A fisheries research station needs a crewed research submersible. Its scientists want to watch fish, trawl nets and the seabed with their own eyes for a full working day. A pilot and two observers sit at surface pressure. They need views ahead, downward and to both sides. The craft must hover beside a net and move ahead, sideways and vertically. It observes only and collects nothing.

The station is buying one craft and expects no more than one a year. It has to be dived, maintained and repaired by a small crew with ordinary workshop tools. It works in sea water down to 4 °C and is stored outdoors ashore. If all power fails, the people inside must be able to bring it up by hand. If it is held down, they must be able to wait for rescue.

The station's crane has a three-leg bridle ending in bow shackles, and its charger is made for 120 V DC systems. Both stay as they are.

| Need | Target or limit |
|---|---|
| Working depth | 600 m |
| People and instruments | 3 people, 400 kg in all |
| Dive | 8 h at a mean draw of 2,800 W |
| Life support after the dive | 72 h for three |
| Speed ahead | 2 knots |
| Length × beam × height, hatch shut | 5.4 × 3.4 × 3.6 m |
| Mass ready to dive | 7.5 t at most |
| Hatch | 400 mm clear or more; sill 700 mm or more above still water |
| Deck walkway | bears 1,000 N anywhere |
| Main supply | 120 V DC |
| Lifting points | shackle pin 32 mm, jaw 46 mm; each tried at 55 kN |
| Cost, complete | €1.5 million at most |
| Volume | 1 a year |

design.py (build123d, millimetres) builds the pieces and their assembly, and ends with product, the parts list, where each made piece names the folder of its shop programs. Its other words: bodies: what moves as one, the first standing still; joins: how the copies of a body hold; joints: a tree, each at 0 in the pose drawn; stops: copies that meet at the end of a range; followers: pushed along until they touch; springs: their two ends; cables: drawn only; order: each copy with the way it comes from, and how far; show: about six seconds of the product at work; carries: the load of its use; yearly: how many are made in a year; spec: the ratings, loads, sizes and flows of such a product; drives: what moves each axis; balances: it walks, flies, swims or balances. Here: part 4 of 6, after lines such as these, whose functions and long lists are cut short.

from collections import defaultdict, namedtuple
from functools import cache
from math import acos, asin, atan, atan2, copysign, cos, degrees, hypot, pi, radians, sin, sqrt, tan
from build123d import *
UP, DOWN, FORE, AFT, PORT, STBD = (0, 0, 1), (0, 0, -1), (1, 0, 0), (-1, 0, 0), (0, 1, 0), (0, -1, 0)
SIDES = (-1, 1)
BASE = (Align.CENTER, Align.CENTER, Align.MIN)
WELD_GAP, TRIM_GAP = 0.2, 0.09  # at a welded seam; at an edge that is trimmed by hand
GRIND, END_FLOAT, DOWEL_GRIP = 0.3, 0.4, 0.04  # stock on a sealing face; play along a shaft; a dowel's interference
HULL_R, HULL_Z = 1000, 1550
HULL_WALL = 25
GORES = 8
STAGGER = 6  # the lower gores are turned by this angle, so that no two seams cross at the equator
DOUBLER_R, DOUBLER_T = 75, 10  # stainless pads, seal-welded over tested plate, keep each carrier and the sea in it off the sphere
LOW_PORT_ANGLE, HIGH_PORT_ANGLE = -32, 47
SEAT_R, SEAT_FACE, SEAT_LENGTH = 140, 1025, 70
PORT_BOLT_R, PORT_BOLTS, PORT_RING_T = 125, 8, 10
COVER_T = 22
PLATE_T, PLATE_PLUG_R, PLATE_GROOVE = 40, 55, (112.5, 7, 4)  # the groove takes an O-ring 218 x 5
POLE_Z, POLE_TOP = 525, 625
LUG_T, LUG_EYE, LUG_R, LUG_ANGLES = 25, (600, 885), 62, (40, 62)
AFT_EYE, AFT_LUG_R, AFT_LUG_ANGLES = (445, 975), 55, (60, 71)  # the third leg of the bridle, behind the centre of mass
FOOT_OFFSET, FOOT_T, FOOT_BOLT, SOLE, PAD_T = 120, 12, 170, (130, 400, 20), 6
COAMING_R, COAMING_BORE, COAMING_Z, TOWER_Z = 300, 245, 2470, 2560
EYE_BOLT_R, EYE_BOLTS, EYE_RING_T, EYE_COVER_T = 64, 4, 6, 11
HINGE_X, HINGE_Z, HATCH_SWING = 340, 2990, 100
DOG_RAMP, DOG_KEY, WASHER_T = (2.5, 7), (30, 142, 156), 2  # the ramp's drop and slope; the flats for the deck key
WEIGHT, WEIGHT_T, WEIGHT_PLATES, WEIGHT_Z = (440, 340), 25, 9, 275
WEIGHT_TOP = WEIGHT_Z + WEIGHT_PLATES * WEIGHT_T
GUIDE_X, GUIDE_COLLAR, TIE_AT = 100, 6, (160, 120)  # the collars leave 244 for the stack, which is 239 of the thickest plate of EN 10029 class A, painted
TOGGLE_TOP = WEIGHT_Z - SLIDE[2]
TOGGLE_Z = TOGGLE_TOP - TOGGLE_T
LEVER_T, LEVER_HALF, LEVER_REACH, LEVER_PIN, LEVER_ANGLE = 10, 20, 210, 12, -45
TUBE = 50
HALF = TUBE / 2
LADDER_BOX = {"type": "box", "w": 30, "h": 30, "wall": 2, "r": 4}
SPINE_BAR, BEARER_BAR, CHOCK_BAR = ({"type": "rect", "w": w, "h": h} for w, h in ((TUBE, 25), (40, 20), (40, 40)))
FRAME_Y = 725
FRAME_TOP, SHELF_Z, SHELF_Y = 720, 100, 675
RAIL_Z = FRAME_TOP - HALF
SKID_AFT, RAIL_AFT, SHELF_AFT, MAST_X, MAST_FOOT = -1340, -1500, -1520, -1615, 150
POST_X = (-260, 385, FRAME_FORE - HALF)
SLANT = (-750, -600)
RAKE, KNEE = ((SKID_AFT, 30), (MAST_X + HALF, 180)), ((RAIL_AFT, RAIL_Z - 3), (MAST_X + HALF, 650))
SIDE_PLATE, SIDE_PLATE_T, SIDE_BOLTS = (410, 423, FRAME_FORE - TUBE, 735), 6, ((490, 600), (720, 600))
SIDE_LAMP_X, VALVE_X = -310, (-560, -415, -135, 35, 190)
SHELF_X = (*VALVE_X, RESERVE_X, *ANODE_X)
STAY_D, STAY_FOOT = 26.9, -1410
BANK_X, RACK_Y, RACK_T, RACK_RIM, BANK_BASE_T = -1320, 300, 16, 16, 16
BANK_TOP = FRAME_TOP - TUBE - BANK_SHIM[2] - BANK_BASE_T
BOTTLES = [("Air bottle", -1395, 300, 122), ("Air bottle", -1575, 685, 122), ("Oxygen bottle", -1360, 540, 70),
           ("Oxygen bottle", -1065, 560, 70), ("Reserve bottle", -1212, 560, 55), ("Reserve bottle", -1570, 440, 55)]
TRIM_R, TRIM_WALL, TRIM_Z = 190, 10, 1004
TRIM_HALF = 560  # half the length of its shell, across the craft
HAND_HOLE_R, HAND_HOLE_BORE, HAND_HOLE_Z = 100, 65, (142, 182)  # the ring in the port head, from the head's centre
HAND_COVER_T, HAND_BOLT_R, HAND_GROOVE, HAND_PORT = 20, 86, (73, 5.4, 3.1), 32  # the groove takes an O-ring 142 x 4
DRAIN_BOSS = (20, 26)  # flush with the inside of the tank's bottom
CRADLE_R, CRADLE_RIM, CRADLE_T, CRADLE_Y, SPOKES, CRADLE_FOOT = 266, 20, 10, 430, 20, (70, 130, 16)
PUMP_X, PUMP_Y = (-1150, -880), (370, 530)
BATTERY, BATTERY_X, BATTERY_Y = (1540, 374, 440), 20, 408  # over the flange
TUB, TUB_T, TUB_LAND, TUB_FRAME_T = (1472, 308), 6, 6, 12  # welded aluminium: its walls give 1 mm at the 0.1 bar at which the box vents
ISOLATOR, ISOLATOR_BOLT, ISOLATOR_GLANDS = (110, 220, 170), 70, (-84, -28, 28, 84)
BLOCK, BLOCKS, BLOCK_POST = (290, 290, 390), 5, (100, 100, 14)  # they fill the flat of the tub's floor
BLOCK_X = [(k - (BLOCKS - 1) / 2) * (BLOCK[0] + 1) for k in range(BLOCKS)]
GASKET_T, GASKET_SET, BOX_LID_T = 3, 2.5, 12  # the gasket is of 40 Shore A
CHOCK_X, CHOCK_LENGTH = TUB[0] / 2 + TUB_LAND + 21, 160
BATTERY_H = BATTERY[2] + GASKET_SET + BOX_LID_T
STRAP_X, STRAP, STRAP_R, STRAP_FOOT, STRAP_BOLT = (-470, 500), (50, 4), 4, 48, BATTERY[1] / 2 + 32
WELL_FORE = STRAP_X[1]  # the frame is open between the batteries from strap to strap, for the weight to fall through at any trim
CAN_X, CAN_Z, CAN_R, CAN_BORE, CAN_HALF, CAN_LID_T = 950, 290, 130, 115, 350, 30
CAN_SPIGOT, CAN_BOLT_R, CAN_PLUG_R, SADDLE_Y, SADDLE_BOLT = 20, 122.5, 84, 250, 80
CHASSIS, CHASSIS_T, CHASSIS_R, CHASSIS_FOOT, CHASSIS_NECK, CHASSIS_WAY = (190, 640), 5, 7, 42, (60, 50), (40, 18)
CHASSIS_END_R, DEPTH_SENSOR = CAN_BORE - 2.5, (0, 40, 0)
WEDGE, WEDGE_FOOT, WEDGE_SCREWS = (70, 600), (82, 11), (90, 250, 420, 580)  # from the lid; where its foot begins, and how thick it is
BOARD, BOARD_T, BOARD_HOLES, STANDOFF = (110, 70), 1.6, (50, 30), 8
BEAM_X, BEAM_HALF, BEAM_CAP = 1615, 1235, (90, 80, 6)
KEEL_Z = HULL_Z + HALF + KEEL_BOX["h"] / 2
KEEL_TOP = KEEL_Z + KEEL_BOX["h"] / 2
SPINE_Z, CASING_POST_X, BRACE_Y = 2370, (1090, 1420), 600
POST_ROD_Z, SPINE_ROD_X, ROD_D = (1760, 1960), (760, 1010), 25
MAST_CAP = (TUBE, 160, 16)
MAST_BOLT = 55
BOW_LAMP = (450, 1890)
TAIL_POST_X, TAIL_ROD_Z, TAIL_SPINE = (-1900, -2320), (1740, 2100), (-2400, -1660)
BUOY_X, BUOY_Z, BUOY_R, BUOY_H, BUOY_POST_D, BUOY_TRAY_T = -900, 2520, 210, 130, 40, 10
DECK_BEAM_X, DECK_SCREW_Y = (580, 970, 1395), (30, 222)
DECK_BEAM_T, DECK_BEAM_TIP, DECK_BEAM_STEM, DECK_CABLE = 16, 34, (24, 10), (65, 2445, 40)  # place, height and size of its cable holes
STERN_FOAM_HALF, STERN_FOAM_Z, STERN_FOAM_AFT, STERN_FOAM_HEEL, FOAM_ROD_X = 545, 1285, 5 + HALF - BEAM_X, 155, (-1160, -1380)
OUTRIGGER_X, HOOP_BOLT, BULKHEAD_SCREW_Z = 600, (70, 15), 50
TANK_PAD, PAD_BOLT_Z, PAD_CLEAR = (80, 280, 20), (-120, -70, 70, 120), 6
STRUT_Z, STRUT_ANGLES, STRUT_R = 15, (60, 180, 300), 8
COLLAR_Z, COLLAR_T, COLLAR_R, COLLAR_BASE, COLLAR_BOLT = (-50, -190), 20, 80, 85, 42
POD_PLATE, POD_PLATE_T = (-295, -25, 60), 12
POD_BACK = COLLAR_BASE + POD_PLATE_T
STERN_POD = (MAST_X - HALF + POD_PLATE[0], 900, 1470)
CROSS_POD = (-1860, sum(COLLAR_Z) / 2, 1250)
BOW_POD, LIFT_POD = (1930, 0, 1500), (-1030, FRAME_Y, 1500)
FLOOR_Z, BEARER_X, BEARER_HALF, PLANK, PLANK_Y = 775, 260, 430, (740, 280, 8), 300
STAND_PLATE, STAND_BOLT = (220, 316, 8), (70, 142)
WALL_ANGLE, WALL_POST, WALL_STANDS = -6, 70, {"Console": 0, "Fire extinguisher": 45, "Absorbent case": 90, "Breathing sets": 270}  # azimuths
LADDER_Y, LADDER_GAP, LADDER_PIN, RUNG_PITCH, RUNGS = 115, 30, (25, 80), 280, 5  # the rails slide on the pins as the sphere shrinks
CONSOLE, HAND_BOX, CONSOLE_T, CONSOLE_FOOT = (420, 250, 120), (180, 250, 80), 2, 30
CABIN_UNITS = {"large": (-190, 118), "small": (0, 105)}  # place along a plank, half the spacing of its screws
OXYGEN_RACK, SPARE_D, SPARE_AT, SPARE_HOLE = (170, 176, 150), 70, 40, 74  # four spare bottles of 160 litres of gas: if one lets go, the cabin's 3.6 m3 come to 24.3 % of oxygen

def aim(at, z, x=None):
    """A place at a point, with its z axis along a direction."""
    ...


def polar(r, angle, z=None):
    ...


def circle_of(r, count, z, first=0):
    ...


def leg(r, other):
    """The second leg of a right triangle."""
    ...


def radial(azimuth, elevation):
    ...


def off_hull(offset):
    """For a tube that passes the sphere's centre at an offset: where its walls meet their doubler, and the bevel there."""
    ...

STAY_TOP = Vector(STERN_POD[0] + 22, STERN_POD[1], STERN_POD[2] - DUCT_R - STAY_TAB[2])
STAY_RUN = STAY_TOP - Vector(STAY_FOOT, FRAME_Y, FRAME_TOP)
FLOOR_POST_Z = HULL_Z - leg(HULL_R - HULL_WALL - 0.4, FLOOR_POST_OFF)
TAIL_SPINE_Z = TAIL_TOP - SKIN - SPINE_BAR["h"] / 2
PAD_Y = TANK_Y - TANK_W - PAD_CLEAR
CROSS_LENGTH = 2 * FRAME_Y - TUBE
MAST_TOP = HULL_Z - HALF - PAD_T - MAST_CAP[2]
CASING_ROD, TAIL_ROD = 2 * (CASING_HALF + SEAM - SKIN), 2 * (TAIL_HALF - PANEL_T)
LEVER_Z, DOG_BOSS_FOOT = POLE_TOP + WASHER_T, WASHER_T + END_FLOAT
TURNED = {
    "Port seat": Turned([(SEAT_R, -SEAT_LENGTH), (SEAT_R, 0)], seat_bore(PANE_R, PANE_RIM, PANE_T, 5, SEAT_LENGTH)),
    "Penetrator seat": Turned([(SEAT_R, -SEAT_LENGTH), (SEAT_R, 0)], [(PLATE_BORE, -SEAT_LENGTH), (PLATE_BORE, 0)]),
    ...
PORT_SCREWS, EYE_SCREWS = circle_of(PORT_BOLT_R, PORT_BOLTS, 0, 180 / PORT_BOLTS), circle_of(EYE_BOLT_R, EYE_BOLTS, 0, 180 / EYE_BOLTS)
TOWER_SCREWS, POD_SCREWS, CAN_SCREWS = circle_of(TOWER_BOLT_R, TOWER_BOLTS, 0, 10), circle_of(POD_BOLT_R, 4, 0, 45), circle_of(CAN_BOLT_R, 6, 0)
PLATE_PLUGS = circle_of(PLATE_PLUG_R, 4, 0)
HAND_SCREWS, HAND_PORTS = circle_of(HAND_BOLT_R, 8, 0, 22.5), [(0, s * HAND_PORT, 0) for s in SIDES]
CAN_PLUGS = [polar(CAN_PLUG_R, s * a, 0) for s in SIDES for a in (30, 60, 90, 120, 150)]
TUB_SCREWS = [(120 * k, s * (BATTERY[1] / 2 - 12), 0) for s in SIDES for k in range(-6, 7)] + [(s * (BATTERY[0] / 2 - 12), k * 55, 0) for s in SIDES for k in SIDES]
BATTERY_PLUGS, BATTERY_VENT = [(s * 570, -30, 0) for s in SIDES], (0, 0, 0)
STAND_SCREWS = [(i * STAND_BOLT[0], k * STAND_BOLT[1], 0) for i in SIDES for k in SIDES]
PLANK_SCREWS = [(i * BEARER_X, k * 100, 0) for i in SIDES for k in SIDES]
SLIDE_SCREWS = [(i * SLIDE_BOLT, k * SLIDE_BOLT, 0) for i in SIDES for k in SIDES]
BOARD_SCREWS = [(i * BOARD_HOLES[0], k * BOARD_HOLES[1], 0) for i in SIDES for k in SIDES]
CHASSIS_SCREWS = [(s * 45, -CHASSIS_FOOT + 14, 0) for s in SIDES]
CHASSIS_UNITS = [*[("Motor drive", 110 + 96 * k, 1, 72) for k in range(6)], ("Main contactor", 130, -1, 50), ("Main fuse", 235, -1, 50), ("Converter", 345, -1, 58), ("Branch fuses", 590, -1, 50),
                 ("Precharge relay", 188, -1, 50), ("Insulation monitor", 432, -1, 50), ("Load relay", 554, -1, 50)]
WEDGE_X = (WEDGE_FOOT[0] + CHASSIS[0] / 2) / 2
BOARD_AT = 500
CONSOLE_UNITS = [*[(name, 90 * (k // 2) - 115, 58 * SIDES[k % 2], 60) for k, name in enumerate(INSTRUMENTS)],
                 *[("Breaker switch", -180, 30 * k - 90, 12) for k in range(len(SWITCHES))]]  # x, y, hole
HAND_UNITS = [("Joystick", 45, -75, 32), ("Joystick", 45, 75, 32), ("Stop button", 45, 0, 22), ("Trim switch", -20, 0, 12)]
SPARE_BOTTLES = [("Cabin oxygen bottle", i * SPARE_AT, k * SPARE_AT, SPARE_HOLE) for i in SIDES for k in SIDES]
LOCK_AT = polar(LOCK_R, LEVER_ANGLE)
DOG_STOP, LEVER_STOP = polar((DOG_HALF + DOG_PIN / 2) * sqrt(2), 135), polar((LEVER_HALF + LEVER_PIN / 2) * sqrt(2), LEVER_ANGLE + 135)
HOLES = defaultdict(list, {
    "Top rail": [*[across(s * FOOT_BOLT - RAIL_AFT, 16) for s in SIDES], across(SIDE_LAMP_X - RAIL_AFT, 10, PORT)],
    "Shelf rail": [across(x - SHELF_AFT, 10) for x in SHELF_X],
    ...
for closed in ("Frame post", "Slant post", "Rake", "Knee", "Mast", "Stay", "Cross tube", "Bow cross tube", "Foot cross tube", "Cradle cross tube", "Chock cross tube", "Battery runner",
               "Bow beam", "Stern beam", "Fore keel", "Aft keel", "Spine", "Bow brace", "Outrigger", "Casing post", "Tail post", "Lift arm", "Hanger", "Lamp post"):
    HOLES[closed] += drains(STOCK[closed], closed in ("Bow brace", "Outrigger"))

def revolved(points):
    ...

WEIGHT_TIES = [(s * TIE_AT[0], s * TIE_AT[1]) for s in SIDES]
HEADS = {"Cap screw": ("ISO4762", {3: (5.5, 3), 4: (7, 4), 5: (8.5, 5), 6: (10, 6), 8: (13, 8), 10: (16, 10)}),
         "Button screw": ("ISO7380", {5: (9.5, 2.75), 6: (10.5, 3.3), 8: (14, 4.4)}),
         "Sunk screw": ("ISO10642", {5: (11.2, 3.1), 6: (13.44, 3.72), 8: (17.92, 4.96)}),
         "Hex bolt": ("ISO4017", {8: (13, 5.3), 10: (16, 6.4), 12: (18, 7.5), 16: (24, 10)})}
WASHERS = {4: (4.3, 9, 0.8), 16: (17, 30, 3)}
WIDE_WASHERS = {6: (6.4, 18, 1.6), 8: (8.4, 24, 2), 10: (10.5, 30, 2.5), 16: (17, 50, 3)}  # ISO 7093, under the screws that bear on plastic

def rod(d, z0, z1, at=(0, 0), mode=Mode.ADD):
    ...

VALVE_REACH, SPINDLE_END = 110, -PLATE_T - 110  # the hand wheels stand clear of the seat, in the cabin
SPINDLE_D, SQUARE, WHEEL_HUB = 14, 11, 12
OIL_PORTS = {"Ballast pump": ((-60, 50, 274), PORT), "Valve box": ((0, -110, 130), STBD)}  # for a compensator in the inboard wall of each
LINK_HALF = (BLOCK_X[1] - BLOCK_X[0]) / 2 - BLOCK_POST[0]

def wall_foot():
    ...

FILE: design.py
def wall_case(length, deep):
    with BuildPart() as part:
        Box(length, CONSOLE[1], deep, align=BASE)
        fillet(part.edges().group_by(Axis.Z)[-1] + part.edges().filter_by(Axis.Z), 20)
        wall_foot()
    return part.part


def make_absorbent_case():
    return wall_case(440, 230)


def make_breathing_sets():
    return wall_case(400, 170)


def make_fire_extinguisher():
    with BuildPart() as part:
        wall_foot()
        with Locations(aim((-190, 0, 56), FORE)):
            add(revolved([(0, 0), (55, 0), (55, 280), (15, 333, 55), (15, 380), (0, 380)]))
    return part.part


def make_joystick():
    return revolved([(0, -50), (16, -50), (16, 0), (28, 0), (28, 4), (8, 30), (6, 70), (14, 80), (14, 110), (0, 124, 14)])


def make_stop_button():
    return revolved([(0, -45), (11, -45), (11, 0), (15, 0), (15, 12), (20, 16), (20, 24), (0, 30, 40)])


def instrument():
    return revolved([(0, -50), (30, -50), (30, 0), (42, 0), (42, 12), (36, 12), (36, 9), (0, 9)])


def make_depth_gauge():
    return instrument()


def make_compass_display():
    return instrument()


def make_telephone_set():
    return instrument()


def make_radio_set():
    return instrument()


def make_sonar_display():
    return instrument()


def make_ballast_display():
    return instrument()


def make_gas_monitor():
    return instrument()


def make_alarm_panel():
    return instrument()


def make_breaker_switch():
    with BuildPart() as part:
        with Locations((0, 0, -50)):
            Box(30, 20, 50 - CONSOLE_T, align=BASE)
        rod(12, -CONSOLE_T, 9)
        rod(5, 9, 26)
    return part.part


def make_trim_switch():
    return make_breaker_switch()


# ---- Where each copy lies, in the order in which the craft is built
places, joins, bodies, joints, stops, drives, order = defaultdict(list), [], defaultdict(list), [], [], [], []
standard = {}  # the catalogue name of each screw
CENTRE = Vector(0, 0, HULL_Z)


def z_of(place):
    return Plane(place).z_dir


def world(place, point):
    return (place * Pos(*point)).position


def numbers(vector):
    return [round(v, 4) for v in Vector(vector)]


def lying(start, direction, up=UP):
    """The place of a sawn length."""
    return aim(start, up, direction)


def upright(y0, y1):
    """The place of a plate that is drawn in x and z, between two values of y."""
    return aim((0, max(y0, y1), 0), STBD, FORE)


def copy(piece, place, body=None):
    places[piece].append(place)
    name = f"{piece}-{len(places[piece])}"
    if body:
        bodies[body].append(name)
    return name


def step(steps, names, way=None, travel=300, **how):
    move = {"from": numbers(Vector(way).normalized()), "travel": travel} if way is not None else {}
    steps.append({"put": names, **move, **how})


def put(steps, piece, place, way=None, travel=300, body=None, **how):
    """Fits one copy. It comes from way; joins are given by their word, as weld=[copies]."""
    name = copy(piece, place, body)
    for word in ("weld", "glue", "press", "clamp", "rests"):
        joins.extend([name, other, word] for other in how.pop(word, []))
    step(steps, [name], way, travel, **how)
    for hole in HOLES[piece]:
        if hole.sleeve:
            seat = place * lying(hole.at, hole.along, FORE)
            put(steps, f"Crush sleeve M{hole.sleeve}", seat, -Plane(seat).x_dir, 60, weld=[name])
    return name


def put_all(steps, piece, wheres, travel=60, body=None):
    """Fits copies that each come in along their own z axis."""
    by_way = defaultdict(list)
    for place in wheres:
        by_way[tuple(numbers(z_of(place)))].append(copy(piece, place, body))
    for way, names in by_way.items():
        step(steps, names, way, travel)
    return [name for names in by_way.values() for name in names]


def screws(steps, kind, d, length, wheres, body=None, way_in=None):
    """Screws without a lock nut are set in thread locker. way_in gives the further moves of a screw that is hard to reach, from the point where it seats."""
    piece = f"{kind} M{d}x{length}"
    standard[piece] = f"{HEADS[kind][0]} M{d}x{length}"
    if not way_in:
        return put_all(steps, piece, wheres, length + 2, body)
    return [put(steps, piece, place, path=[numbers(move) for move in (z_of(place) * (length + 2), *way_in(place.position))]) for place in wheres]


def nut(steps, d, place, body=None):
    """A washer, and a nut on it."""
    put_all(steps, f"Washer M{d}", [place], 30, body)
    return put_all(steps, f"Lock nut M{d}", [place * Pos(0, 0, WASHERS[d][2])], 30, body)


def washed_screws(steps, kind, d, length, washer, thick, wheres):
    put_all(steps, washer, wheres, 10)
    screws(steps, kind, d, length, [place * Pos(0, 0, thick) for place in wheres])


def fit(steps, name, group, way=None, travel=300, **how):
    """Fits a group that was built aside."""
    steps.append({"group": name, "steps": group})
    step(steps, ["@" + name], way, travel, **how)


def on(place, points, z=0, flip=False):
    return [place * Pos(x, y, z) * Rot(180 * flip, 0, 0) for x, y, *_ in points]


def from_below(points, z):
    return [aim((x, y, z), DOWN) for x, y in points]


def hinge(name, on_body, at, axis, **more):
    joints.append({"name": name, "type": "hinge", "on": on_body, "moves": name, "at": numbers(at), "axis": numbers(axis), **more})


def slide(name, at, axis, travel, **more):
    joints.append({"name": name, "type": "slide", "on": "frame", "moves": name, "at": numbers(at), "axis": axis, "range": [0, travel], **more})


def build_frame_side(s):
    """One side of the lower frame, MAG welded, and then galvanised inside and out; gives its steps, its top rail and its shelf rail."""
    steps, y, out = [], s * FRAME_Y, (0, s, 0)

    def slope(a, b):
        run = Vector(b[0] - a[0], 0, b[1] - a[1])
        return lying((a[0], y, a[1]), run, (-run.Z, 0, run.X))

    skid = put(steps, "Skid", lying((SKID_AFT, y, HALF), FORE))
    posts = [put(steps, "Frame post", lying((x, y, TUBE), UP, AFT), UP, weld=[skid]) for x in POST_X]
    slant = put(steps, "Slant post", slope((SLANT[0], TUBE), (SLANT[1], FRAME_TOP - TUBE)), UP, weld=[skid])
    rail = put(steps, "Top rail", lying((RAIL_AFT, y, RAIL_Z), FORE), UP, weld=[*posts, slant])
    rake = put(steps, "Rake", slope(RAKE[1], RAKE[0]), AFT, weld=[skid])
    knee = put(steps, "Knee", slope(KNEE[1], KNEE[0]), AFT, weld=[rail])
    mast = put(steps, "Mast", lying((MAST_X, y, MAST_FOOT), UP, AFT), AFT, weld=[rake, knee])
    put(steps, "Mast cap", Pos(MAST_X, y, MAST_TOP), UP, weld=[mast])
    shelf = put(steps, "Shelf rail", lying((SHELF_AFT, s * SHELF_Y, SHELF_Z + HALF), FORE), (0, -s, 0), weld=[*posts, slant, rake])
    skin = upright(y + s * HALF, y + s * (HALF + SIDE_PLATE_T))
    put(steps, "Side plate", skin, out, weld=[rail, *posts[1:]])
    put(steps, "Skid plate", skin, out, weld=[skid, slant, posts[0]])
    foot, run = Vector(STAY_FOOT, y, FRAME_TOP), Vector(STAY_RUN.X, s * STAY_RUN.Y, STAY_RUN.Z)
    stay = put(steps, "Stay", lying(foot, run, run.cross(Vector(UP)).cross(run)), UP, weld=[rail])
    put(steps, "Stay tab", Pos(STERN_POD[0] - STRUT_Z + 25, s * STERN_POD[1], STAY_TOP.Z), UP, weld=[stay])
    return steps, rail, shelf


def build_frame():
    starboard, rail, shelf = build_frame_side(-1)
    order.extend(starboard)
    low = [("Saddle cross tube", BANK_X), *[("Pump cross tube", x) for x in PUMP_X], ("Strap cross tube", STRAP_X[0]), ("Cross tube", WELL_FORE),
           *[("Chock cross tube", BATTERY_X + s * CHOCK_X) for s in SIDES], *[("Saddle cross tube", CAN_X + s * SADDLE_BOLT) for s in SIDES]]
    high = [("Cradle cross tube", BANK_X), *[("Foot cross tube", s * FRAME_Y) for s in SIDES], ("Bow cross tube", POST_X[2])]
    lows = [put(order, piece, lying((x, -CROSS_LENGTH / 2, SHELF_Z - HALF), PORT), PORT, weld=[shelf]) for piece, x in low]
    for s in SIDES:
        put(order, "Battery runner", lying((STRAP_X[0] + HALF, s * BATTERY_Y, SHELF_Z - HALF), FORE), UP, weld=["Strap cross tube-1", "Cross tube-1"])
    highs = [put(order, piece, lying((x, -CROSS_LENGTH / 2, RAIL_Z), PORT), PORT, weld=[rail]) for piece, x in high]
    port_side, rail, shelf = build_frame_side(1)
    fit(order, "port side", port_side, PORT)
    joins.extend([[name, shelf, "weld"] for name in lows] + [[name, rail, "weld"] for name in highs])


def build_trim_tank():
    """The variable ballast tank of 138 litres takes 120 litres against 8.7 bar of trapped air. Its two spoked cradles are welded on all round, and stiffen it against the sea.
    Through the hand hole its welds are dressed, and it is blasted, lined with epoxy and inspected. The plug in its bottom drains it."""
    steps, axis, heads = [], aim((BANK_X, 0, TRIM_Z), PORT, FORE), []
    shell = put(steps, "Trim shell", axis)
    drain = axis * aim((0, TRIM_R - TRIM_WALL, 0), PORT)
    put(steps, "Drain boss", drain, DOWN, 60, weld=[shell])
    ends = [aim((BANK_X, s * (TRIM_HALF + TRIM_GAP), TRIM_Z), (0, s, 0), FORE) for s in SIDES]
    for s, piece, end in zip(SIDES, ("Trim head", "Hand hole head"), ends):
        heads.append(put(steps, piece, end, z_of(end), weld=[shell]))
        cradle = put(steps, "Trim cradle", Pos(BANK_X, 0, TRIM_Z) * upright(s * CRADLE_Y - CRADLE_T / 2, s * CRADLE_Y + CRADLE_T / 2), z_of(end), weld=[shell])
        put(steps, "Cradle foot", Pos(BANK_X, s * CRADLE_Y, FRAME_TOP), DOWN, weld=[cradle])
    boss, face = ends[0] * Pos(0, 0, leg(TRIM_R, 20)), ends[1] * Pos(0, 0, HAND_HOLE_Z[1])
    put(steps, "Trim boss", boss, STBD, weld=heads[:1])
    put(steps, "Hand hole ring", ends[1], PORT, weld=heads[1:])
    put_all(steps, "Test plug", [drain * Pos(0, 0, DRAIN_BOSS[1])], 30)
    put_all(steps, "Trim union", [boss * Pos(0, 0, 14)], 30)
    put_all(steps, "O-ring 142x4", [face * Pos(0, 0, HAND_GROOVE[2] / 2)], 20)
    put_all(steps, "Hand hole cover", [face], 30)
    screws(steps, "Cap screw", 8, 35, on(face, HAND_SCREWS, HAND_COVER_T))
    for piece, place in zip(("Relief valve", "Rod anode"), on(face, HAND_PORTS, HAND_COVER_T)):
        put_all(steps, piece, [place], 240)
    fit(order, "trim tank", steps, UP, 900)
    screws(order, "Hex bolt", 12, 65, from_below([(BANK_X, s * CRADLE_Y + k * 40) for s in SIDES for k in SIDES], FRAME_TOP - TUBE))


def build_bottle_bank():
    """It is bolted to a cross tube below and to one above, so that it can't rock."""
    steps = []
    base = put(steps, "Bank base", Pos(BANK_X, 0, SHELF_Z))
    racks = [put(steps, "Bottle rack", upright(s * RACK_Y - RACK_T / 2, s * RACK_Y + RACK_T / 2), UP, weld=[base]) for s in SIDES]
    put(steps, "Bank base", Pos(BANK_X, 0, BANK_TOP), UP, weld=racks)
    bands = [[put(steps, piece + " band", aim((x, y, z), PORT, FORE), (0, s, 0), 60, weld=[rack])  # tacked on opposite its bolt
              for s, y, rack in zip(SIDES, (-RACK_Y - RACK_T / 2 - 22, RACK_Y + RACK_T / 2), racks)] for piece, x, z, _ in BOTTLES]
    for (piece, x, z, _), pair in zip(BOTTLES, bands):
        put(steps, piece, aim((x, 0, z), PORT, FORE), PORT, 1000, clamp=pair)
    fit(order, "bottle bank", steps, AFT, 800)
    screws(order, "Hex bolt", 12, 65, from_below([(BANK_X, s * SADDLE_Y) for s in SIDES], SHELF_Z - TUBE))
    for s in SIDES:
        put(order, "Bank shim", Pos(BANK_X, s * SADDLE_Y, BANK_TOP + BANK_BASE_T), FORE, 400)
    screws(order, "Hex bolt", 12, 65, [Pos(BANK_X, s * SADDLE_Y, FRAME_TOP) for s in SIDES], way_in=lambda at: [(-100, 0, 0)])


def battery_place(s):
    """Both boxes are built alike, with every block's plus post toward their own -x; the port one stands end for end."""
    return Pos(BATTERY_X, s * BATTERY_Y, SHELF_Z) * Rot(0, 0, 90 + 90 * s)


def build_battery(s):
    """It slides in from the bow; with canister, straps and fore chock off, it comes out the same way under the hull."""
    steps, box = [], battery_place(s)
    floor = put(steps, "Tub floor", box)
    sides = [put(steps, "Tub side", box * aim((0, k * TUB[1] / 2, TUB_T), (0, -k, 0), (k, 0, 0)), UP, weld=[floor]) for k in SIDES]
    ends = [put(steps, "Tub end", box * aim((k * TUB[0] / 2, 0, TUB_T), (-k, 0, 0), (0, -k, 0)), Plane(box).x_dir * k, weld=[floor, *sides]) for k in SIDES]
    put(steps, "Battery frame", box * Pos(0, 0, BATTERY[2] - TUB_FRAME_T), UP, 50, weld=sides + ends)
    for x in BLOCK_X:
        put(steps, "Battery block", box * Pos(x, 0, TUB_T), UP, 450, rests=[floor])
    link = box * Pos((BLOCK_X[2] + BLOCK_X[3]) / 2, BLOCK_POST[1], TUB_T + BLOCK[2] + BLOCK_POST[2])
    put_all(steps, "Battery fuse", [link])
    screws(steps, "Hex bolt", 8, 16, on(link, [(k * LINK_HALF, 0) for k in SIDES], 3))
    put(steps, "Battery gasket", box * Pos(0, 0, BATTERY[2] - (GASKET_T - GASKET_SET) / 2), UP, 50)
    lid = []  # its plugs go in first; their long leads are bolted to the end posts while it stands beside the tub
    put(lid, "Battery lid", box * Pos(0, 0, BATTERY[2] + GASKET_SET))
    put_all(lid, "Power connector", on(box, BATTERY_PLUGS, BATTERY_H))
    put_all(lid, "Oil nipple", on(box, [BATTERY_VENT], BATTERY_H))
    fit(steps, f"battery lid {s + 2}", lid, UP, 50)
    screws(steps, "Cap screw", 6, 25, on(box, TUB_SCREWS, BATTERY[2] - TUB_FRAME_T, True))
    chocks = [(BATTERY_X + e * CHOCK_X, s * BATTERY_Y) for e in SIDES]
    aft, fore = [lying((x, y - CHOCK_LENGTH / 2, SHELF_Z + CHOCK_BAR["h"] / 2), PORT) for x, y in chocks]
    put(order, "Battery chock", aft, FORE, 2000)
    fit(order, f"battery {s + 2}", steps, FORE, 2000)
    put(order, "Battery chock", fore, FORE, 600)
    screws(order, "Hex bolt", 12, 65, from_below(chocks, SHELF_Z - TUBE))
    for x in STRAP_X:
        put(order, "Battery strap", Pos(x, s * BATTERY_Y, SHELF_Z), path=[[0, 0, 20], [copysign(100, -x), 0, 0], [0, 0, 700]])
        bolts = [(x, s * BATTERY_Y + k * STRAP_BOLT) for k in SIDES]
        screws(order, "Hex bolt", 10, 70, [Pos(*p, SHELF_Z + STRAP[1]) for p in bolts])
        put_all(order, "Lock nut M10", from_below(bolts, SHELF_Z - TUBE), 15)


CAN = aim((CAN_X, 0, CAN_Z), PORT, FORE)
CAN_LID = CAN * Pos(0, 0, CAN_HALF)
CHASSIS_PLACE = CAN_LID * Pos(0, 0, -CAN_SPIGOT)


def on_chassis(z, face):
    return CHASSIS_PLACE * aim((0, CHASSIS_T * (face > 0), -z), (0, face, 0), FORE)


def build_collar(steps, piece, place, r, rim, gripped, travel):
    put(steps, piece, place, z_of(place) * copysign(1, travel), abs(travel), clamp=[gripped])
    screws(steps, "Cap screw", 8, 35, [place * aim((-(r + rim + 6), 20, COLLAR_T / 2), PORT)])


def build_canister():
    """Drives, contactor and safety board hang from the lid, and come out with it. Two wedge locks lead their loss, 310 W at most, into the wall: 0.11 K/W.
    Both are spread from the far end once the chassis is in the tube, before the canister's end goes on."""
    steps, inner = [], []
    put(inner, "Canister lid", CAN_LID)
    put(inner, "O-ring 223x4", CAN_LID * Pos(0, 0, -10.5), STBD, 30)
    for k, plug in enumerate(on(CAN_LID, CAN_PLUGS, CAN_LID_T)):
        put_all(inner, "Power connector" if k in (1, 3) else "Connector", [plug])
    put_all(inner, "Depth sensor", on(CAN_LID, [DEPTH_SENSOR], CAN_LID_T))
    carrier = []
    web = put(carrier, "Chassis", CHASSIS_PLACE)
    put(carrier, "Chassis end", CHASSIS_PLACE * Pos(0, 0, -CHASSIS[1] - CHASSIS_T), STBD, 50, weld=[web])
    fit(inner, "chassis weldment", carrier, STBD, 50)
    screws(inner, "Cap screw", 6, 16, on(CHASSIS_PLACE, CHASSIS_SCREWS, -CHASSIS_T, True))
    for piece, z, face, half in CHASSIS_UNITS:
        put_all(inner, piece, [on_chassis(z, face)], 150)
        washed_screws(inner, "Cap screw", 4, 8, "Washer M4", WASHERS[4][2], on(on_chassis(z, face), [(s * half, 0) for s in SIDES], 3))
    wedges = []
    for s, piece in zip(SIDES, ("Mirrored wedge lock", "Wedge lock")):
        wedges.append(put(inner, piece, CHASSIS_PLACE, Plane(CHASSIS_PLACE).y_dir, 150))
        screws(inner, "Cap screw", 4, 16, [CHASSIS_PLACE * aim((s * WEDGE_X, CHASSIS_T + WEDGE_FOOT[1], -z), PORT) for z in WEDGE_SCREWS])
    board = on_chassis(BOARD_AT, -1)
    put_all(inner, "Standoff", on(board, BOARD_SCREWS))
    put_all(inner, "Safety board", [board * Pos(0, 0, STANDOFF)], 150)
    screws(inner, "Cap screw", 3, 6, on(board, BOARD_SCREWS, STANDOFF + BOARD_T))
    tube = put(steps, "Canister tube", CAN)
    for s in SIDES:
        saddle = aim((CAN_X, s * SADDLE_Y - COLLAR_T / 2, CAN_Z), PORT, DOWN)
        build_collar(steps, "Canister saddle", saddle, CAN_R, 20, tube, s * 150)
    fit(steps, "chassis", inner, PORT, 720)
    joins.extend([wedge, tube, "clamp"] for wedge in wedges)
    end, far = [], CAN * Rot(180, 0, 0) * Pos(0, 0, CAN_HALF)
    put(end, "Canister end", far)
    put(end, "O-ring 223x4", far * Pos(0, 0, -10.5), PORT, 30)
    put_all(end, "Test plug", [far * Pos(0, 0, CAN_LID_T)])
    fit(steps, "canister end", end, STBD, 50)
    screws(steps, "Cap screw", 6, 40, on(CAN_LID, CAN_SCREWS, CAN_LID_T) + on(far, CAN_SCREWS, CAN_LID_T))
    fit(order, "canister", steps, FORE, 400)
    screws(order, "Hex bolt", 12, 65, from_below([(CAN_X + i * SADDLE_BOLT, s * SADDLE_Y) for i in SIDES for s in SIDES], SHELF_Z - TUBE))


def side_lamp(s):
    return aim((SIDE_LAMP_X, s * (FRAME_Y + HALF), RAIL_Z + 30), (0, s, 0), UP)


def bow_lamp(s):
    return aim((BEAM_X + HALF, s * BOW_LAMP[0], BOW_LAMP[1]), FORE, UP)


def build_lamp(place):
    put_all(order, "Lamp", [place], 150)
    screws(order, "Hex bolt", 10, 65, on(place, [(-30, 0)], -TUBE, True))


MANIFOLD_PLACE, ISOLATOR_PLACE = Pos(sum(PUMP_X) / 2, 0, SHELF_Z), Pos(WELL_FORE, 0, SHELF_Z)
SONAR_PLACE = aim((POST_X[2], 0, FRAME_TOP - TUBE), DOWN, FORE)


def build_frame_outfit():
    for s, piece in zip(SIDES, ("Ballast pump", "Valve box")):
        unit = Pos(sum(PUMP_X) / 2, s * sum(PUMP_Y) / 2, SHELF_Z)
        put(order, piece, unit, UP, 1500)
        put_all(order, "Oil compensator", [unit * aim(*OIL_PORTS[piece])])
        screws(order, "Hex bolt", 10, 65, from_below([(x, s * y) for x in PUMP_X for y in PUMP_Y], SHELF_Z - TUBE))
    put(order, "Trim manifold", MANIFOLD_PLACE, UP, 1500)
    screws(order, "Hex bolt", 10, 65, from_below([(x, 0) for x in PUMP_X], SHELF_Z - TUBE))
    put(order, "Battery isolator", ISOLATOR_PLACE, UP, 900)
    screws(order, "Hex bolt", 10, 65, from_below([(WELL_FORE, s * ISOLATOR_BOLT) for s in SIDES], SHELF_Z - TUBE))
    build_trim_tank()
    build_bottle_bank()
    for s in SIDES:
        fittings = ("Air reducer", "Air valve", "Air valve", "Water valve", "Air valve", "Air reducer", "Anode", "Anode") if s < 0 else ("Anode",) * len(SHELF_X)
        for piece, x in zip(fittings, SHELF_X):
            put(order, piece, Pos(x, s * SHELF_Y, SHELF_Z + TUBE), path=[[0, 0, 100], [0, -s * 20, 0], [0, 0, 1100]])
        screws(order, "Hex bolt", 10, 65, from_below([(x, s * SHELF_Y) for x in SHELF_X], SHELF_Z))
        x, z = SIDE_BOLTS[0]
        put(order, "Compensator", aim((x, s * (FRAME_Y + HALF), z), (0, -s, 0), FORE), (0, -s, 0), 200)
        screws(order, "Hex bolt", 12, 20, [aim((x, s * (FRAME_Y + HALF + SIDE_PLATE_T), z), (0, s, 0)) for x, z in SIDE_BOLTS])
        build_battery(s)
        build_lamp(side_lamp(s))
    build_canister()
    put(order, "Sonar head", SONAR_PLACE, FORE)
    screws(order, "Hex bolt", 10, 65, [Pos(POST_X[2], 0, FRAME_TOP)])


def seat_place(azimuth, elevation):
    return aim(CENTRE + radial(azimuth, elevation) * SEAT_FACE, radial(azimuth, elevation), polar(1, azimuth + 90, 0))


def on_sphere(azimuth, elevation, r):
    return CENTRE + radial(azimuth, elevation) * r


def wall_place(azimuth, off):
    """A place that faces the middle of the cabin, at a distance from the foot of its post, with x upward."""
    return aim(on_sphere(azimuth, WALL_ANGLE, HULL_R - HULL_WALL - 0.45 - off), -radial(azimuth, WALL_ANGLE), radial(azimuth, WALL_ANGLE + 90))


AZIMUTHS = [360 * k // GORES for k in range(GORES)]
OPEN_PORTS = [seat_place(a, LOW_PORT_ANGLE) for a in (0, 45, 315)]
COVERED_PORTS = [seat_place(a, LOW_PORT_ANGLE) for a in (90, 135, 225, 270)] + [seat_place(a, HIGH_PORT_ANGLE) for a in (45, 315)]
PENETRATORS = [seat_place(180, LOW_PORT_ANGLE), seat_place(135, HIGH_PORT_ANGLE), seat_place(225, HIGH_PORT_ANGLE)]
PODS = {
    "starboard propeller": aim((STERN_POD[0], -STERN_POD[1], STERN_POD[2]), AFT, UP),
    "port propeller": aim(STERN_POD, AFT, UP),
    "cross propeller": aim(CROSS_POD, STBD, UP),
    "bow lift propeller": aim(BOW_POD, DOWN, AFT),
    "starboard lift propeller": aim((LIFT_POD[0], -LIFT_POD[1], LIFT_POD[2]), DOWN, AFT),
    "port lift propeller": aim(LIFT_POD, DOWN, AFT),
}

def build_sphere(steps):
    """Welds the gores and their rough seats, which are machined once the last weld has cooled; gives the lower and upper gores by azimuth."""
    pole, lower, upper = put(steps, "Pole seat", Location()), {}, {}

    def neighbours(ring, a):
        return [ring[b] for b in ((a - 45) % 360, (a + 45) % 360) if b in ring]

    for a in AZIMUTHS:
        lower[a] = put(steps, "Lower gore", Pos(CENTRE) * Rot(0, 0, a + STAGGER) * Rot(180, 0, 0), radial(a + STAGGER, 0), weld=[pole, *neighbours(lower, a)])
        put(steps, "Lower penetrator seat" if a == 180 else "Lower port seat", seat_place(a, LOW_PORT_ANGLE), radial(a, LOW_PORT_ANGLE), 100, weld=[lower[a]])
    bearers = {}
    for i in SIDES:
        x = i * BEARER_X
        posts = [put(steps, "Floor post", lying((x, s * PLANK_Y, FLOOR_POST_Z), UP, (x, s * PLANK_Y, 0)), UP, 1000, weld=[lower[round(degrees(atan2(s, i))) % 360]]) for s in SIDES]
        bearers[i] = put(steps, "Floor bearer", lying((x, -BEARER_HALF, FLOOR_Z - BEARER_BAR["h"] / 2), PORT), UP, 1000, weld=posts)
    put(steps, "Stand plate", HAND_PLACE * Pos(0, 0, -STAND_PLATE[2]), UP, 1000, weld=[bearers[1]])
    for a in WALL_STANDS.values():
        foot, inward_up = wall_place(a, 0), [numbers(radial(a, WALL_ANGLE) * -150), [0, 0, 500]]
        post = put(steps, "Console post", foot * lying((0, 0, 0), UP, FORE), path=inward_up, weld=[lower[a]])
        put(steps, "Stand plate", wall_place(a, WALL_POST), path=inward_up, weld=[post])
    ladder = []
    rails = [put(ladder, "Ladder rail", lying((-BEARER_X, -LADDER_Y, FLOOR_Z), UP, AFT))]
    rungs = [put(ladder, "Ladder rung", lying((-BEARER_X, LADDER_BOX["w"] / 2 - LADDER_Y, FLOOR_Z + RUNG_PITCH * k), PORT), PORT, weld=rails) for k in range(1, RUNGS + 1)]
    rails.append(put(ladder, "Ladder rail", lying((-BEARER_X, LADDER_Y, FLOOR_Z), UP, AFT), PORT, weld=rungs))
    fit(steps, "ladder", ladder, UP, 1000)
    joins.extend([rail, bearers[-1], "weld"] for rail in rails)
    for a in AZIMUTHS:
        piece = "Quarter gore" if a % 90 else "Side gore" if a % 180 else "Deck gore"
        upper[a] = put(steps, piece, Pos(CENTRE) * Rot(0, 0, a), radial(a, 30), weld=[lower[a], lower[(a - 45) % 360], *neighbours(upper, a)])
        if a % 90:
            put(steps, "Penetrator seat" if 90 < a < 270 else "Port seat", seat_place(a, HIGH_PORT_ANGLE), radial(a, HIGH_PORT_ANGLE), 100, weld=[upper[a]])
    top = []
    coaming = put(top, "Coaming", Pos(0, 0, COAMING_Z))
    for s in SIDES:
        put(top, "Ladder pin", lying((-BEARER_X, s * LADDER_Y, COAMING_Z), DOWN, AFT), DOWN, 50, weld=[coaming])
    fit(steps, "coaming", top, UP)
    joins.extend([coaming, name, "weld"] for name in upper.values())
    for piece, a, eye in (("Lifting lug", 90, LUG_EYE), ("Lifting lug", 270, LUG_EYE), ("Aft lug", 180, AFT_EYE)):
        plane = Pos(CENTRE) * Rot(0, 0, a) * upright(-LUG_T / 2, LUG_T / 2)
        plate_copy = put(steps, piece, plane, radial(a, 50), weld=[upper[a]])
        for place in (plane * Pos(*eye, LUG_T), plane * Pos(*eye, 0) * Rot(180, 0, 0)):
            put(steps, "Lug boss", place, z_of(place), 100, weld=[plate_copy])
    for a in AZIMUTHS[::2]:
        webs = [put(steps, "Foot web", Pos(CENTRE) * Rot(0, 0, a) * upright(s * FOOT_OFFSET - FOOT_T / 2, s * FOOT_OFFSET + FOOT_T / 2), DOWN, weld=[lower[a]]) for s in SIDES]
        put(steps, "Foot sole", Rot(0, 0, a) * Pos(FRAME_Y, 0, FRAME_TOP + PAD_T), DOWN, weld=webs)
    return lower, upper


def build_carriers(steps, lower, upper):
    """The welded tubes that carry casings, tanks, guards and thrusters; they are waxed inside through their drains. Gives the posts that the foam is bonded to."""
    keels, beams, posts = {}, {}, {}

    def rods(piece, length, member, points):
        for x, z in points:
            put(steps, piece, lying((x, -length / 2, z), PORT), PORT, length, weld=[member])

    def doubler(x, y, z):
        """The pad under the end of a tube, at a point from the sphere's centre."""
        a = 45 * round(degrees(atan2(y, x)) / 45) % 360
        return put(steps, "Hull doubler", aim(CENTRE, (x, y, z)), (x, y, z), 100, weld=[upper[a], *[lower[a]] * (z < DOUBLER_R)])

    def pod_plate(name, member, way):
        put(steps, "Pod plate", PODS[name] * aim((COLLAR_BASE, 0, (POD_PLATE[0] + POD_PLATE[1]) / 2), FORE, UP), way, 100, weld=[member])

    for e, keel, beam, rail in ((1, "Fore keel", "Bow beam", "Bow guard"), (-1, "Aft keel", "Stern beam", "Stern guard")):
        out = (e, 0, 0)
        low, high = (doubler(e * off_hull(z - HULL_Z)[0], 0, z - HULL_Z) for z in (KEEL_Z, SPINE_Z))
        keels[e] = put(steps, keel, lying((e * off_hull(KEEL_Z - HULL_Z)[0], 0, KEEL_Z), out), out, weld=[low])
        pair = [put(steps, "Casing post", lying((e * x, 0, KEEL_TOP), UP, AFT), UP, weld=[keels[e]]) for x in CASING_POST_X]
        spine = put(steps, "Spine", lying((e * off_hull(SPINE_Z - HULL_Z)[0], 0, SPINE_Z), out), UP, weld=[high, *pair])
        for post, x in zip(pair, CASING_POST_X):
            rods("Casing rod", CASING_ROD, post, [(e * x, z) for z in POST_ROD_Z])
        rods("Casing rod", CASING_ROD, spine, [(e * x, SPINE_Z) for x in SPINE_ROD_X])
        posts[e], braces = pair[0], []
        for s in SIDES:
            side, pad = (0, s, 0), doubler(e * OUTRIGGER_X, s * off_hull(OUTRIGGER_X)[0], 0)
            arm = put(steps, "Outrigger", lying((e * OUTRIGGER_X, s * off_hull(OUTRIGGER_X)[0], HULL_Z), side, out), side, weld=[pad])
            put(steps, "Tank pad", aim((e * OUTRIGGER_X, s * (PAD_Y - TANK_PAD[2]), HULL_Z), side, FORE), side, weld=[arm])
            if e > 0:
                pad = doubler(off_hull(BRACE_Y)[0], s * BRACE_Y, 0)
                braces.append(put(steps, "Bow brace", lying((off_hull(BRACE_Y)[0], s * BRACE_Y, HULL_Z), out, side), out, weld=[pad]))
        beams[e] = put(steps, beam, lying((e * BEAM_X, -BEAM_HALF, HULL_Z), PORT), DOWN, weld=[keels[e], *braces])
        caps = [put(steps, "Beam cap", aim((e * BEAM_X, s * BEAM_HALF, HULL_Z + 5 - 5 * e), (0, s, 0), FORE), (0, s, 0), weld=[beams[e]]) for s in SIDES]
        put(steps, rail, Location(), out, 600, weld=caps)
        for x in DECK_BEAM_X:
            put(steps, "Deck beam", aim((e * x - DECK_BEAM_T / 2, 0, SPINE_Z + HALF), FORE, PORT), UP, weld=[spine])
    put(steps, "Buoy post", lying((BUOY_X, 0, SPINE_Z + HALF), UP, AFT), UP, weld=[spine])
    pair = [put(steps, "Tail post", lying((x, 0, KEEL_TOP), UP, AFT), UP, weld=[keels[-1]]) for x in TAIL_POST_X]
    put(steps, "Tail spine", lying((TAIL_SPINE[0], 0, TAIL_SPINE_Z), FORE), UP, weld=pair)
    for post, x in zip(pair, TAIL_POST_X):
        rods("Tail rod", TAIL_ROD, post, [(x, z) for z in TAIL_ROD_Z])
    pod_plate("bow lift propeller", keels[1], FORE)
    pod_plate("cross propeller", put(steps, "Hanger", lying((CROSS_POD[0], 0, CROSS_POD[2] + POD_BACK), UP, AFT), DOWN, weld=[keels[-1]]), DOWN)
    for s, side in zip(SIDES, ("starboard", "port")):
        pod_plate(f"{side} propeller", beams[-1], AFT)
        pod_plate(f"{side} lift propeller", put(steps, "Lift arm", lying((MAST_X + HALF, s * FRAME_Y, HULL_Z), FORE), UP, weld=[beams[-1]]), FORE)
        put(steps, "Lamp post", lying((BEAM_X, s * BOW_LAMP[0], HULL_Z + HALF), UP, FORE), UP, weld=[beams[1]])
    for x in FOAM_ROD_X:
        put(steps, "Foam rod", lying((x, 0, HULL_Z + HALF), DOWN, AFT), DOWN, weld=[keels[-1]])
    put(steps, "Stern foam", Pos(CENTRE), glue=[keels[-1]], path=[[0, 0, -420]])
    washed_screws(steps, "Hex bolt", 16, 30, "Foam washer", WIDE_WASHERS[16][2], from_below([(x, 0) for x in FOAM_ROD_X], STERN_FOAM_Z))
    return {**posts, 0: pair[0]}


def build_window(steps, place, tower, covered):
    kind, seal, cord, ring_t, bolt_r, points, screw, cover_t, cover_screw = (
        ("Tower", "O-ring 95x4", 4, EYE_RING_T, EYE_BOLT_R, EYE_SCREWS, (6, 16), EYE_COVER_T, (5, 16)) if tower else
        ("Port", "O-ring 199x5", 5, PORT_RING_T, PORT_BOLT_R, PORT_SCREWS, (8, 25), COVER_T, (6, 30)))
    put_all(steps, f"{kind} window", [place])
    put_all(steps, seal, [place * Pos(0, 0, -0.62 * cord)], 20)
    put_all(steps, f"{kind} ring", [place], 30)
    screws(steps, "Sunk screw", *screw, on(place, points, ring_t))
    if covered:  # the covers guard the panes ashore, screwed on finger-tight, and come off for a dive
        put_all(steps, f"{kind} cover", [place * Pos(0, 0, ring_t)], 30)
        screws(steps, "Button screw", *cover_screw, on(place, circle_of(bolt_r, 2, 0), ring_t + cover_t))


def build_release(steps):
    """With the floor cover lifted and the lock pin pulled, a quarter turn of the lever lines the toggle up with the slot in the weight, and the weight falls.
    The stack only lies on the toggle. Toggle and shaft turn on acetal: at 600 m the handle takes about 150 N."""
    shaft, stack, name = [], [], "weight release"
    pin = put(steps, "Dowel 12x30", Pos(*LEVER_STOP, POLE_TOP - 20), UP, 2000, press=["Pole seat-1"])
    put(shaft, "Release shaft", Location(), body=name)
    put(shaft, "Release washer", Pos(0, 0, POLE_Z - WASHER_T - END_FLOAT), UP, 160, name)
    for z0, z1, _ in TURNED["Release shaft"].grooves[1:3]:
        put(shaft, "O-ring 24.5x3", Pos(0, 0, (z0 + z1) / 2), UP, 140, name)
    fit(steps, "release shaft", shaft, DOWN, 200)
    put(steps, "Release washer", Pos(0, 0, POLE_TOP), UP, 2000, name)
    lever = put(steps, "Release lever", Pos(0, 0, LEVER_Z), UP, 2000, name)
    nut(steps, 16, Pos(0, 0, LEVER_Z + LEVER_T), name)
    put_all(steps, "Lever handle", [Pos(*polar(LEVER_REACH, LEVER_ANGLE), LEVER_Z + LEVER_T)], 2000, name)
    for s in SIDES:
        put(steps, "Weight guide", Pos(s * GUIDE_X, 0, POLE_Z), DOWN, 50)
    for k in range(WEIGHT_PLATES):
        put(stack, "Weight plate" if k else "Bottom weight plate", Pos(0, 0, WEIGHT_Z + k * WEIGHT_T), UP if k else None, 50, "drop weight")
    put(stack, "Slide plate", Pos(0, 0, TOGGLE_TOP), DOWN, 50, "drop weight")
    screws(stack, "Sunk screw", 6, 16, on(Location(), SLIDE_SCREWS, TOGGLE_TOP, True), "drop weight")
    screws(stack, "Hex bolt", 16, 280, from_below(WEIGHT_TIES, WEIGHT_Z), "drop weight")
    for p in WEIGHT_TIES:
        nut(stack, 16, Pos(*p, WEIGHT_TOP), "drop weight")
    fit(steps, "drop weight", stack, DOWN)
    put(steps, "Release toggle", Pos(0, 0, TOGGLE_Z), DOWN, 60, name)
    nut(steps, 16, aim((0, 0, TOGGLE_Z), DOWN), name)
    lock = put(steps, "Lock pin", Pos(*LOCK_AT, LEVER_Z + LEVER_T), UP, 2000, "lock pin")
    slide("lock pin", (*LOCK_AT, LEVER_Z), UP, 60, after={"floor cover": 200}, comes_out=True, holds_by="hand")
    stops.append({"joint": "lock pin", "at": 0, "between": [lock, lever]})
    hinge(name, "frame", (0, 0, POLE_Z), UP, range=[0, 90], after={"floor cover": 200, "lock pin": 60}, holds_by=[lock, lever])
    stops.extend({"joint": name, "at": at, "between": [lever, pin]} for at in (0, 90))
    slide("drop weight", (0, 0, WEIGHT_TOP), DOWN, 260, after={"floor cover": 200, "lock pin": 60, name: 90}, comes_out=True)


PLANK_TOP = FLOOR_Z + PLANK[2]
HAND_PLACE = Pos(BEARER_X + STAND_PLATE[0] / 2, 0, FLOOR_Z + STAND_PLATE[2])
DESKS = {"Console": (CONSOLE, CONSOLE_UNITS), "Hand box": (HAND_BOX, HAND_UNITS)}
WALL_PLACES = {piece: wall_place(a, WALL_POST + STAND_PLATE[2]) for piece, a in WALL_STANDS.items()}


def build_cabin(steps):
    """All of it comes in through the coaming. The pilot kneels at the bow window, with the hand box under his chest and the console over his head."""
    def lowered(x, y, lift=300):
        return {"path": [move for move in ([0, 0, lift], [-x, 0, 0], [0, -y, 0], [0, 0, 1700]) if any(move)]}

    def by_hand(at):
        return [(0, 0, 1700 - at.Z), (-at.X, -at.Y, 0), (0, 0, 1100)]

    for piece, place in {"Hand box": HAND_PLACE, **WALL_PLACES}.items():
        at = place.position + z_of(place) * 120
        way = lowered(at.X, 0) if piece == "Hand box" else {"path": [numbers(z_of(place) * 30), numbers((-at.X, -at.Y, 0) + z_of(place) * 30), [0, 0, 1500]]}
        if piece in DESKS:
            panel, (size, units) = [], DESKS[piece]
            sheet = put(panel, piece, place)
            for unit, x, y, _ in units:  # each is clamped to the sheet by its own ring nut
                put(panel, unit, place * Pos(x, y, size[2] + CONSOLE_T), z_of(place) * (-1 if unit.endswith("switch") else 1), 60, clamp=[sheet])
            fit(steps, piece.lower(), panel, **way)
        else:
            put(steps, piece, place, **way)
        for seat in on(place, STAND_SCREWS, CONSOLE_T):
            screws(steps, "Cap screw", 6, 10, [seat], way_in=by_hand if piece == "Hand box" else lambda at: [z_of(place) * 260, *by_hand(at + z_of(place) * 272)])
    for s, units in zip(SIDES, (("Emergency battery", "Dryer"), ("Scrubber", "Oxygen rack"))):
        y = s * PLANK_Y
        plank = put(steps, "Floor plank", Pos(0, y, FLOOR_Z), turn={"at": [-PLANK[0] / 2, y, PLANK_TOP], "axis": PORT, "angle": -90},
                    path=[[PLANK[0] / 2, 0, 0], [0, -y, 0], [0, 0, 1900]])
        screws(steps, "Sunk screw", 6, 20, on(Pos(0, y, 0), PLANK_SCREWS, PLANK_TOP), way_in=by_hand)
        for piece, (x, half) in zip(units, CABIN_UNITS.values()):
            put(steps, piece, Pos(x, y, PLANK_TOP), **lowered(x, y))
            length, foot = (10, CONSOLE_T) if piece == "Oxygen rack" else (12, 5)
            screws(steps, "Cap screw", 6, length, [Pos(x, y + k * half, PLANK_TOP + foot) for k in SIDES], way_in=by_hand)
        put(steps, "Observer cushion", Pos(215, y, PLANK_TOP), glue=[plank], path=[[0, 0, 600], [-215, -y, 0], [0, 0, 1300]])
    for piece, x, y, _ in SPARE_BOTTLES:
        way = lowered(x, PLANK_Y + y, 400)
        grommet = put(steps, "Bottle grommet", Pos(x, PLANK_Y + y, PLANK_TOP + OXYGEN_RACK[2] + CONSOLE_T), press=["Oxygen rack-1"], **way)
        put(steps, piece, Pos(x, PLANK_Y + y, PLANK_TOP), press=[grommet], **way)
    board = put(steps, "Floor cover", Pos(0, 0, FLOOR_Z), body="floor cover", turn={"at": [BEARER_X - 2, 0, PLANK_TOP], "axis": PORT, "angle": 90}, path=[[0, 0, 20], [-BEARER_X, 0, 0], [0, 0, 1900]])
    put(steps, "Pilot cushion", Pos(-40, 0, PLANK_TOP), UP, 1900, "floor cover", glue=[board])
    slide("floor cover", (0, 0, FLOOR_Z), UP, 200, loose=True)


def plate_port(plate, k, inside=False):
    """The mouth of a port of a penetrator plate, on the sea side or in the cabin."""
    return on(PENETRATORS[plate], PLATE_PLUGS, 0 if inside else PLATE_T, inside)[k]


VALVE_OUTLET = aim((0, 16, VALVE_REACH), PORT, UP)
OXYGEN_REDUCER = plate_port(0, 2, True) * VALVE_OUTLET


def build_penetrators(steps):
    """The low plate takes the reserve air's blow valve and the oxygen line, with its reducer inboard. The high one to port has the cabin's relief valve,
    that to starboard the inlet of the Bourdon gauge. Each of these three passages into the cabin has a stop valve on the plate."""
    def from_cabin(piece, place, plate=0):
        off, inboard = z_of(place) * 50, z_of(PENETRATORS[plate]) * -160
        at = place.position + off + inboard
        to_axis = [(-at.X, -at.Y, 0), (0, 0, 1000)] if plate else [(0, -300, 0), (-at.X, 0, 0), (0, 300 - at.Y, 0), (0, 0, 1600)]
        put(steps, piece, place, path=[numbers(move) for move in (off, inboard, *to_axis)])

    fittings = (("Blow valve", "Connector", "Hull union", "Connector"), *[("Connector",) * 3 + (piece,) for piece in ("Cabin relief valve", "Gauge inlet")])
    for n, place in enumerate(PENETRATORS):
        put_all(steps, "O-ring 218x5", [place * Pos(0, 0, 2)], 20)
        put_all(steps, "Penetrator plate" if n else "Lower penetrator plate", [place], 30)
        screws(steps, "Cap screw", 8, 55, on(place, PORT_SCREWS, PLATE_T))
        for k, piece in enumerate(fittings[n]):
            put_all(steps, piece, [plate_port(n, k)], 200)
    for plate, k in ((0, 2), (1, 3), (2, 3)):
        from_cabin("Hull valve", plate_port(plate, k, True), plate)
    from_cabin("Oxygen reducer", OXYGEN_REDUCER)
    from_cabin("Bourdon gauge", plate_port(2, 3, True) * VALVE_OUTLET, 2)
    wheel = plate_port(0, 0) * aim((0, 0, SPINDLE_END), DOWN, FORE)
    from_cabin("Blow wheel", wheel)
    from_cabin("Lock nut M10", wheel * Pos(0, 0, WHEEL_HUB))


def build_hull():
    """The holes in soles and mast caps are spotted through from the frame at a trial fit; the pads under the stern beam are picked to suit."""
    steps = []
    lower, upper = build_sphere(steps)
    posts = build_carriers(steps, lower, upper)
    for place in OPEN_PORTS + COVERED_PORTS:
        build_window(steps, place, False, place in COVERED_PORTS)
    build_penetrators(steps)
    build_release(steps)
    build_cabin(steps)
    feet = [Rot(0, 0, a) * Pos(FRAME_Y, 0, FRAME_TOP) for a in AZIMUTHS[::2]]
    put_all(order, "Hull pad", feet)
    put_all(order, "Mast pad", [Pos(MAST_X, s * FRAME_Y, MAST_TOP + MAST_CAP[2]) for s in SIDES])
    fit(order, "hull", steps, UP, 1500)
    for a, foot in zip(AZIMUTHS[::2], feet):
        way = [radial(a, 0) * 200] if a % 180 else [(0, 0, -60), radial(a, 0) * -100, (0, 0, -650)]  # fore and aft they come up between the batteries
        screws(order, "Hex bolt", 16, 75, on(foot, [(0, s * FOOT_BOLT) for s in SIDES], -TUBE, True), way_in=lambda at: way)
    screws(order, "Hex bolt", 12, 70, [Pos(MAST_X, s * FRAME_Y + k * MAST_BOLT, HULL_Z + HALF) for s in SIDES for k in SIDES])
    for s in SIDES:
        build_lamp(bow_lamp(s))
    return posts


HINGE = Vector(HINGE_X, 0, HINGE_Z)
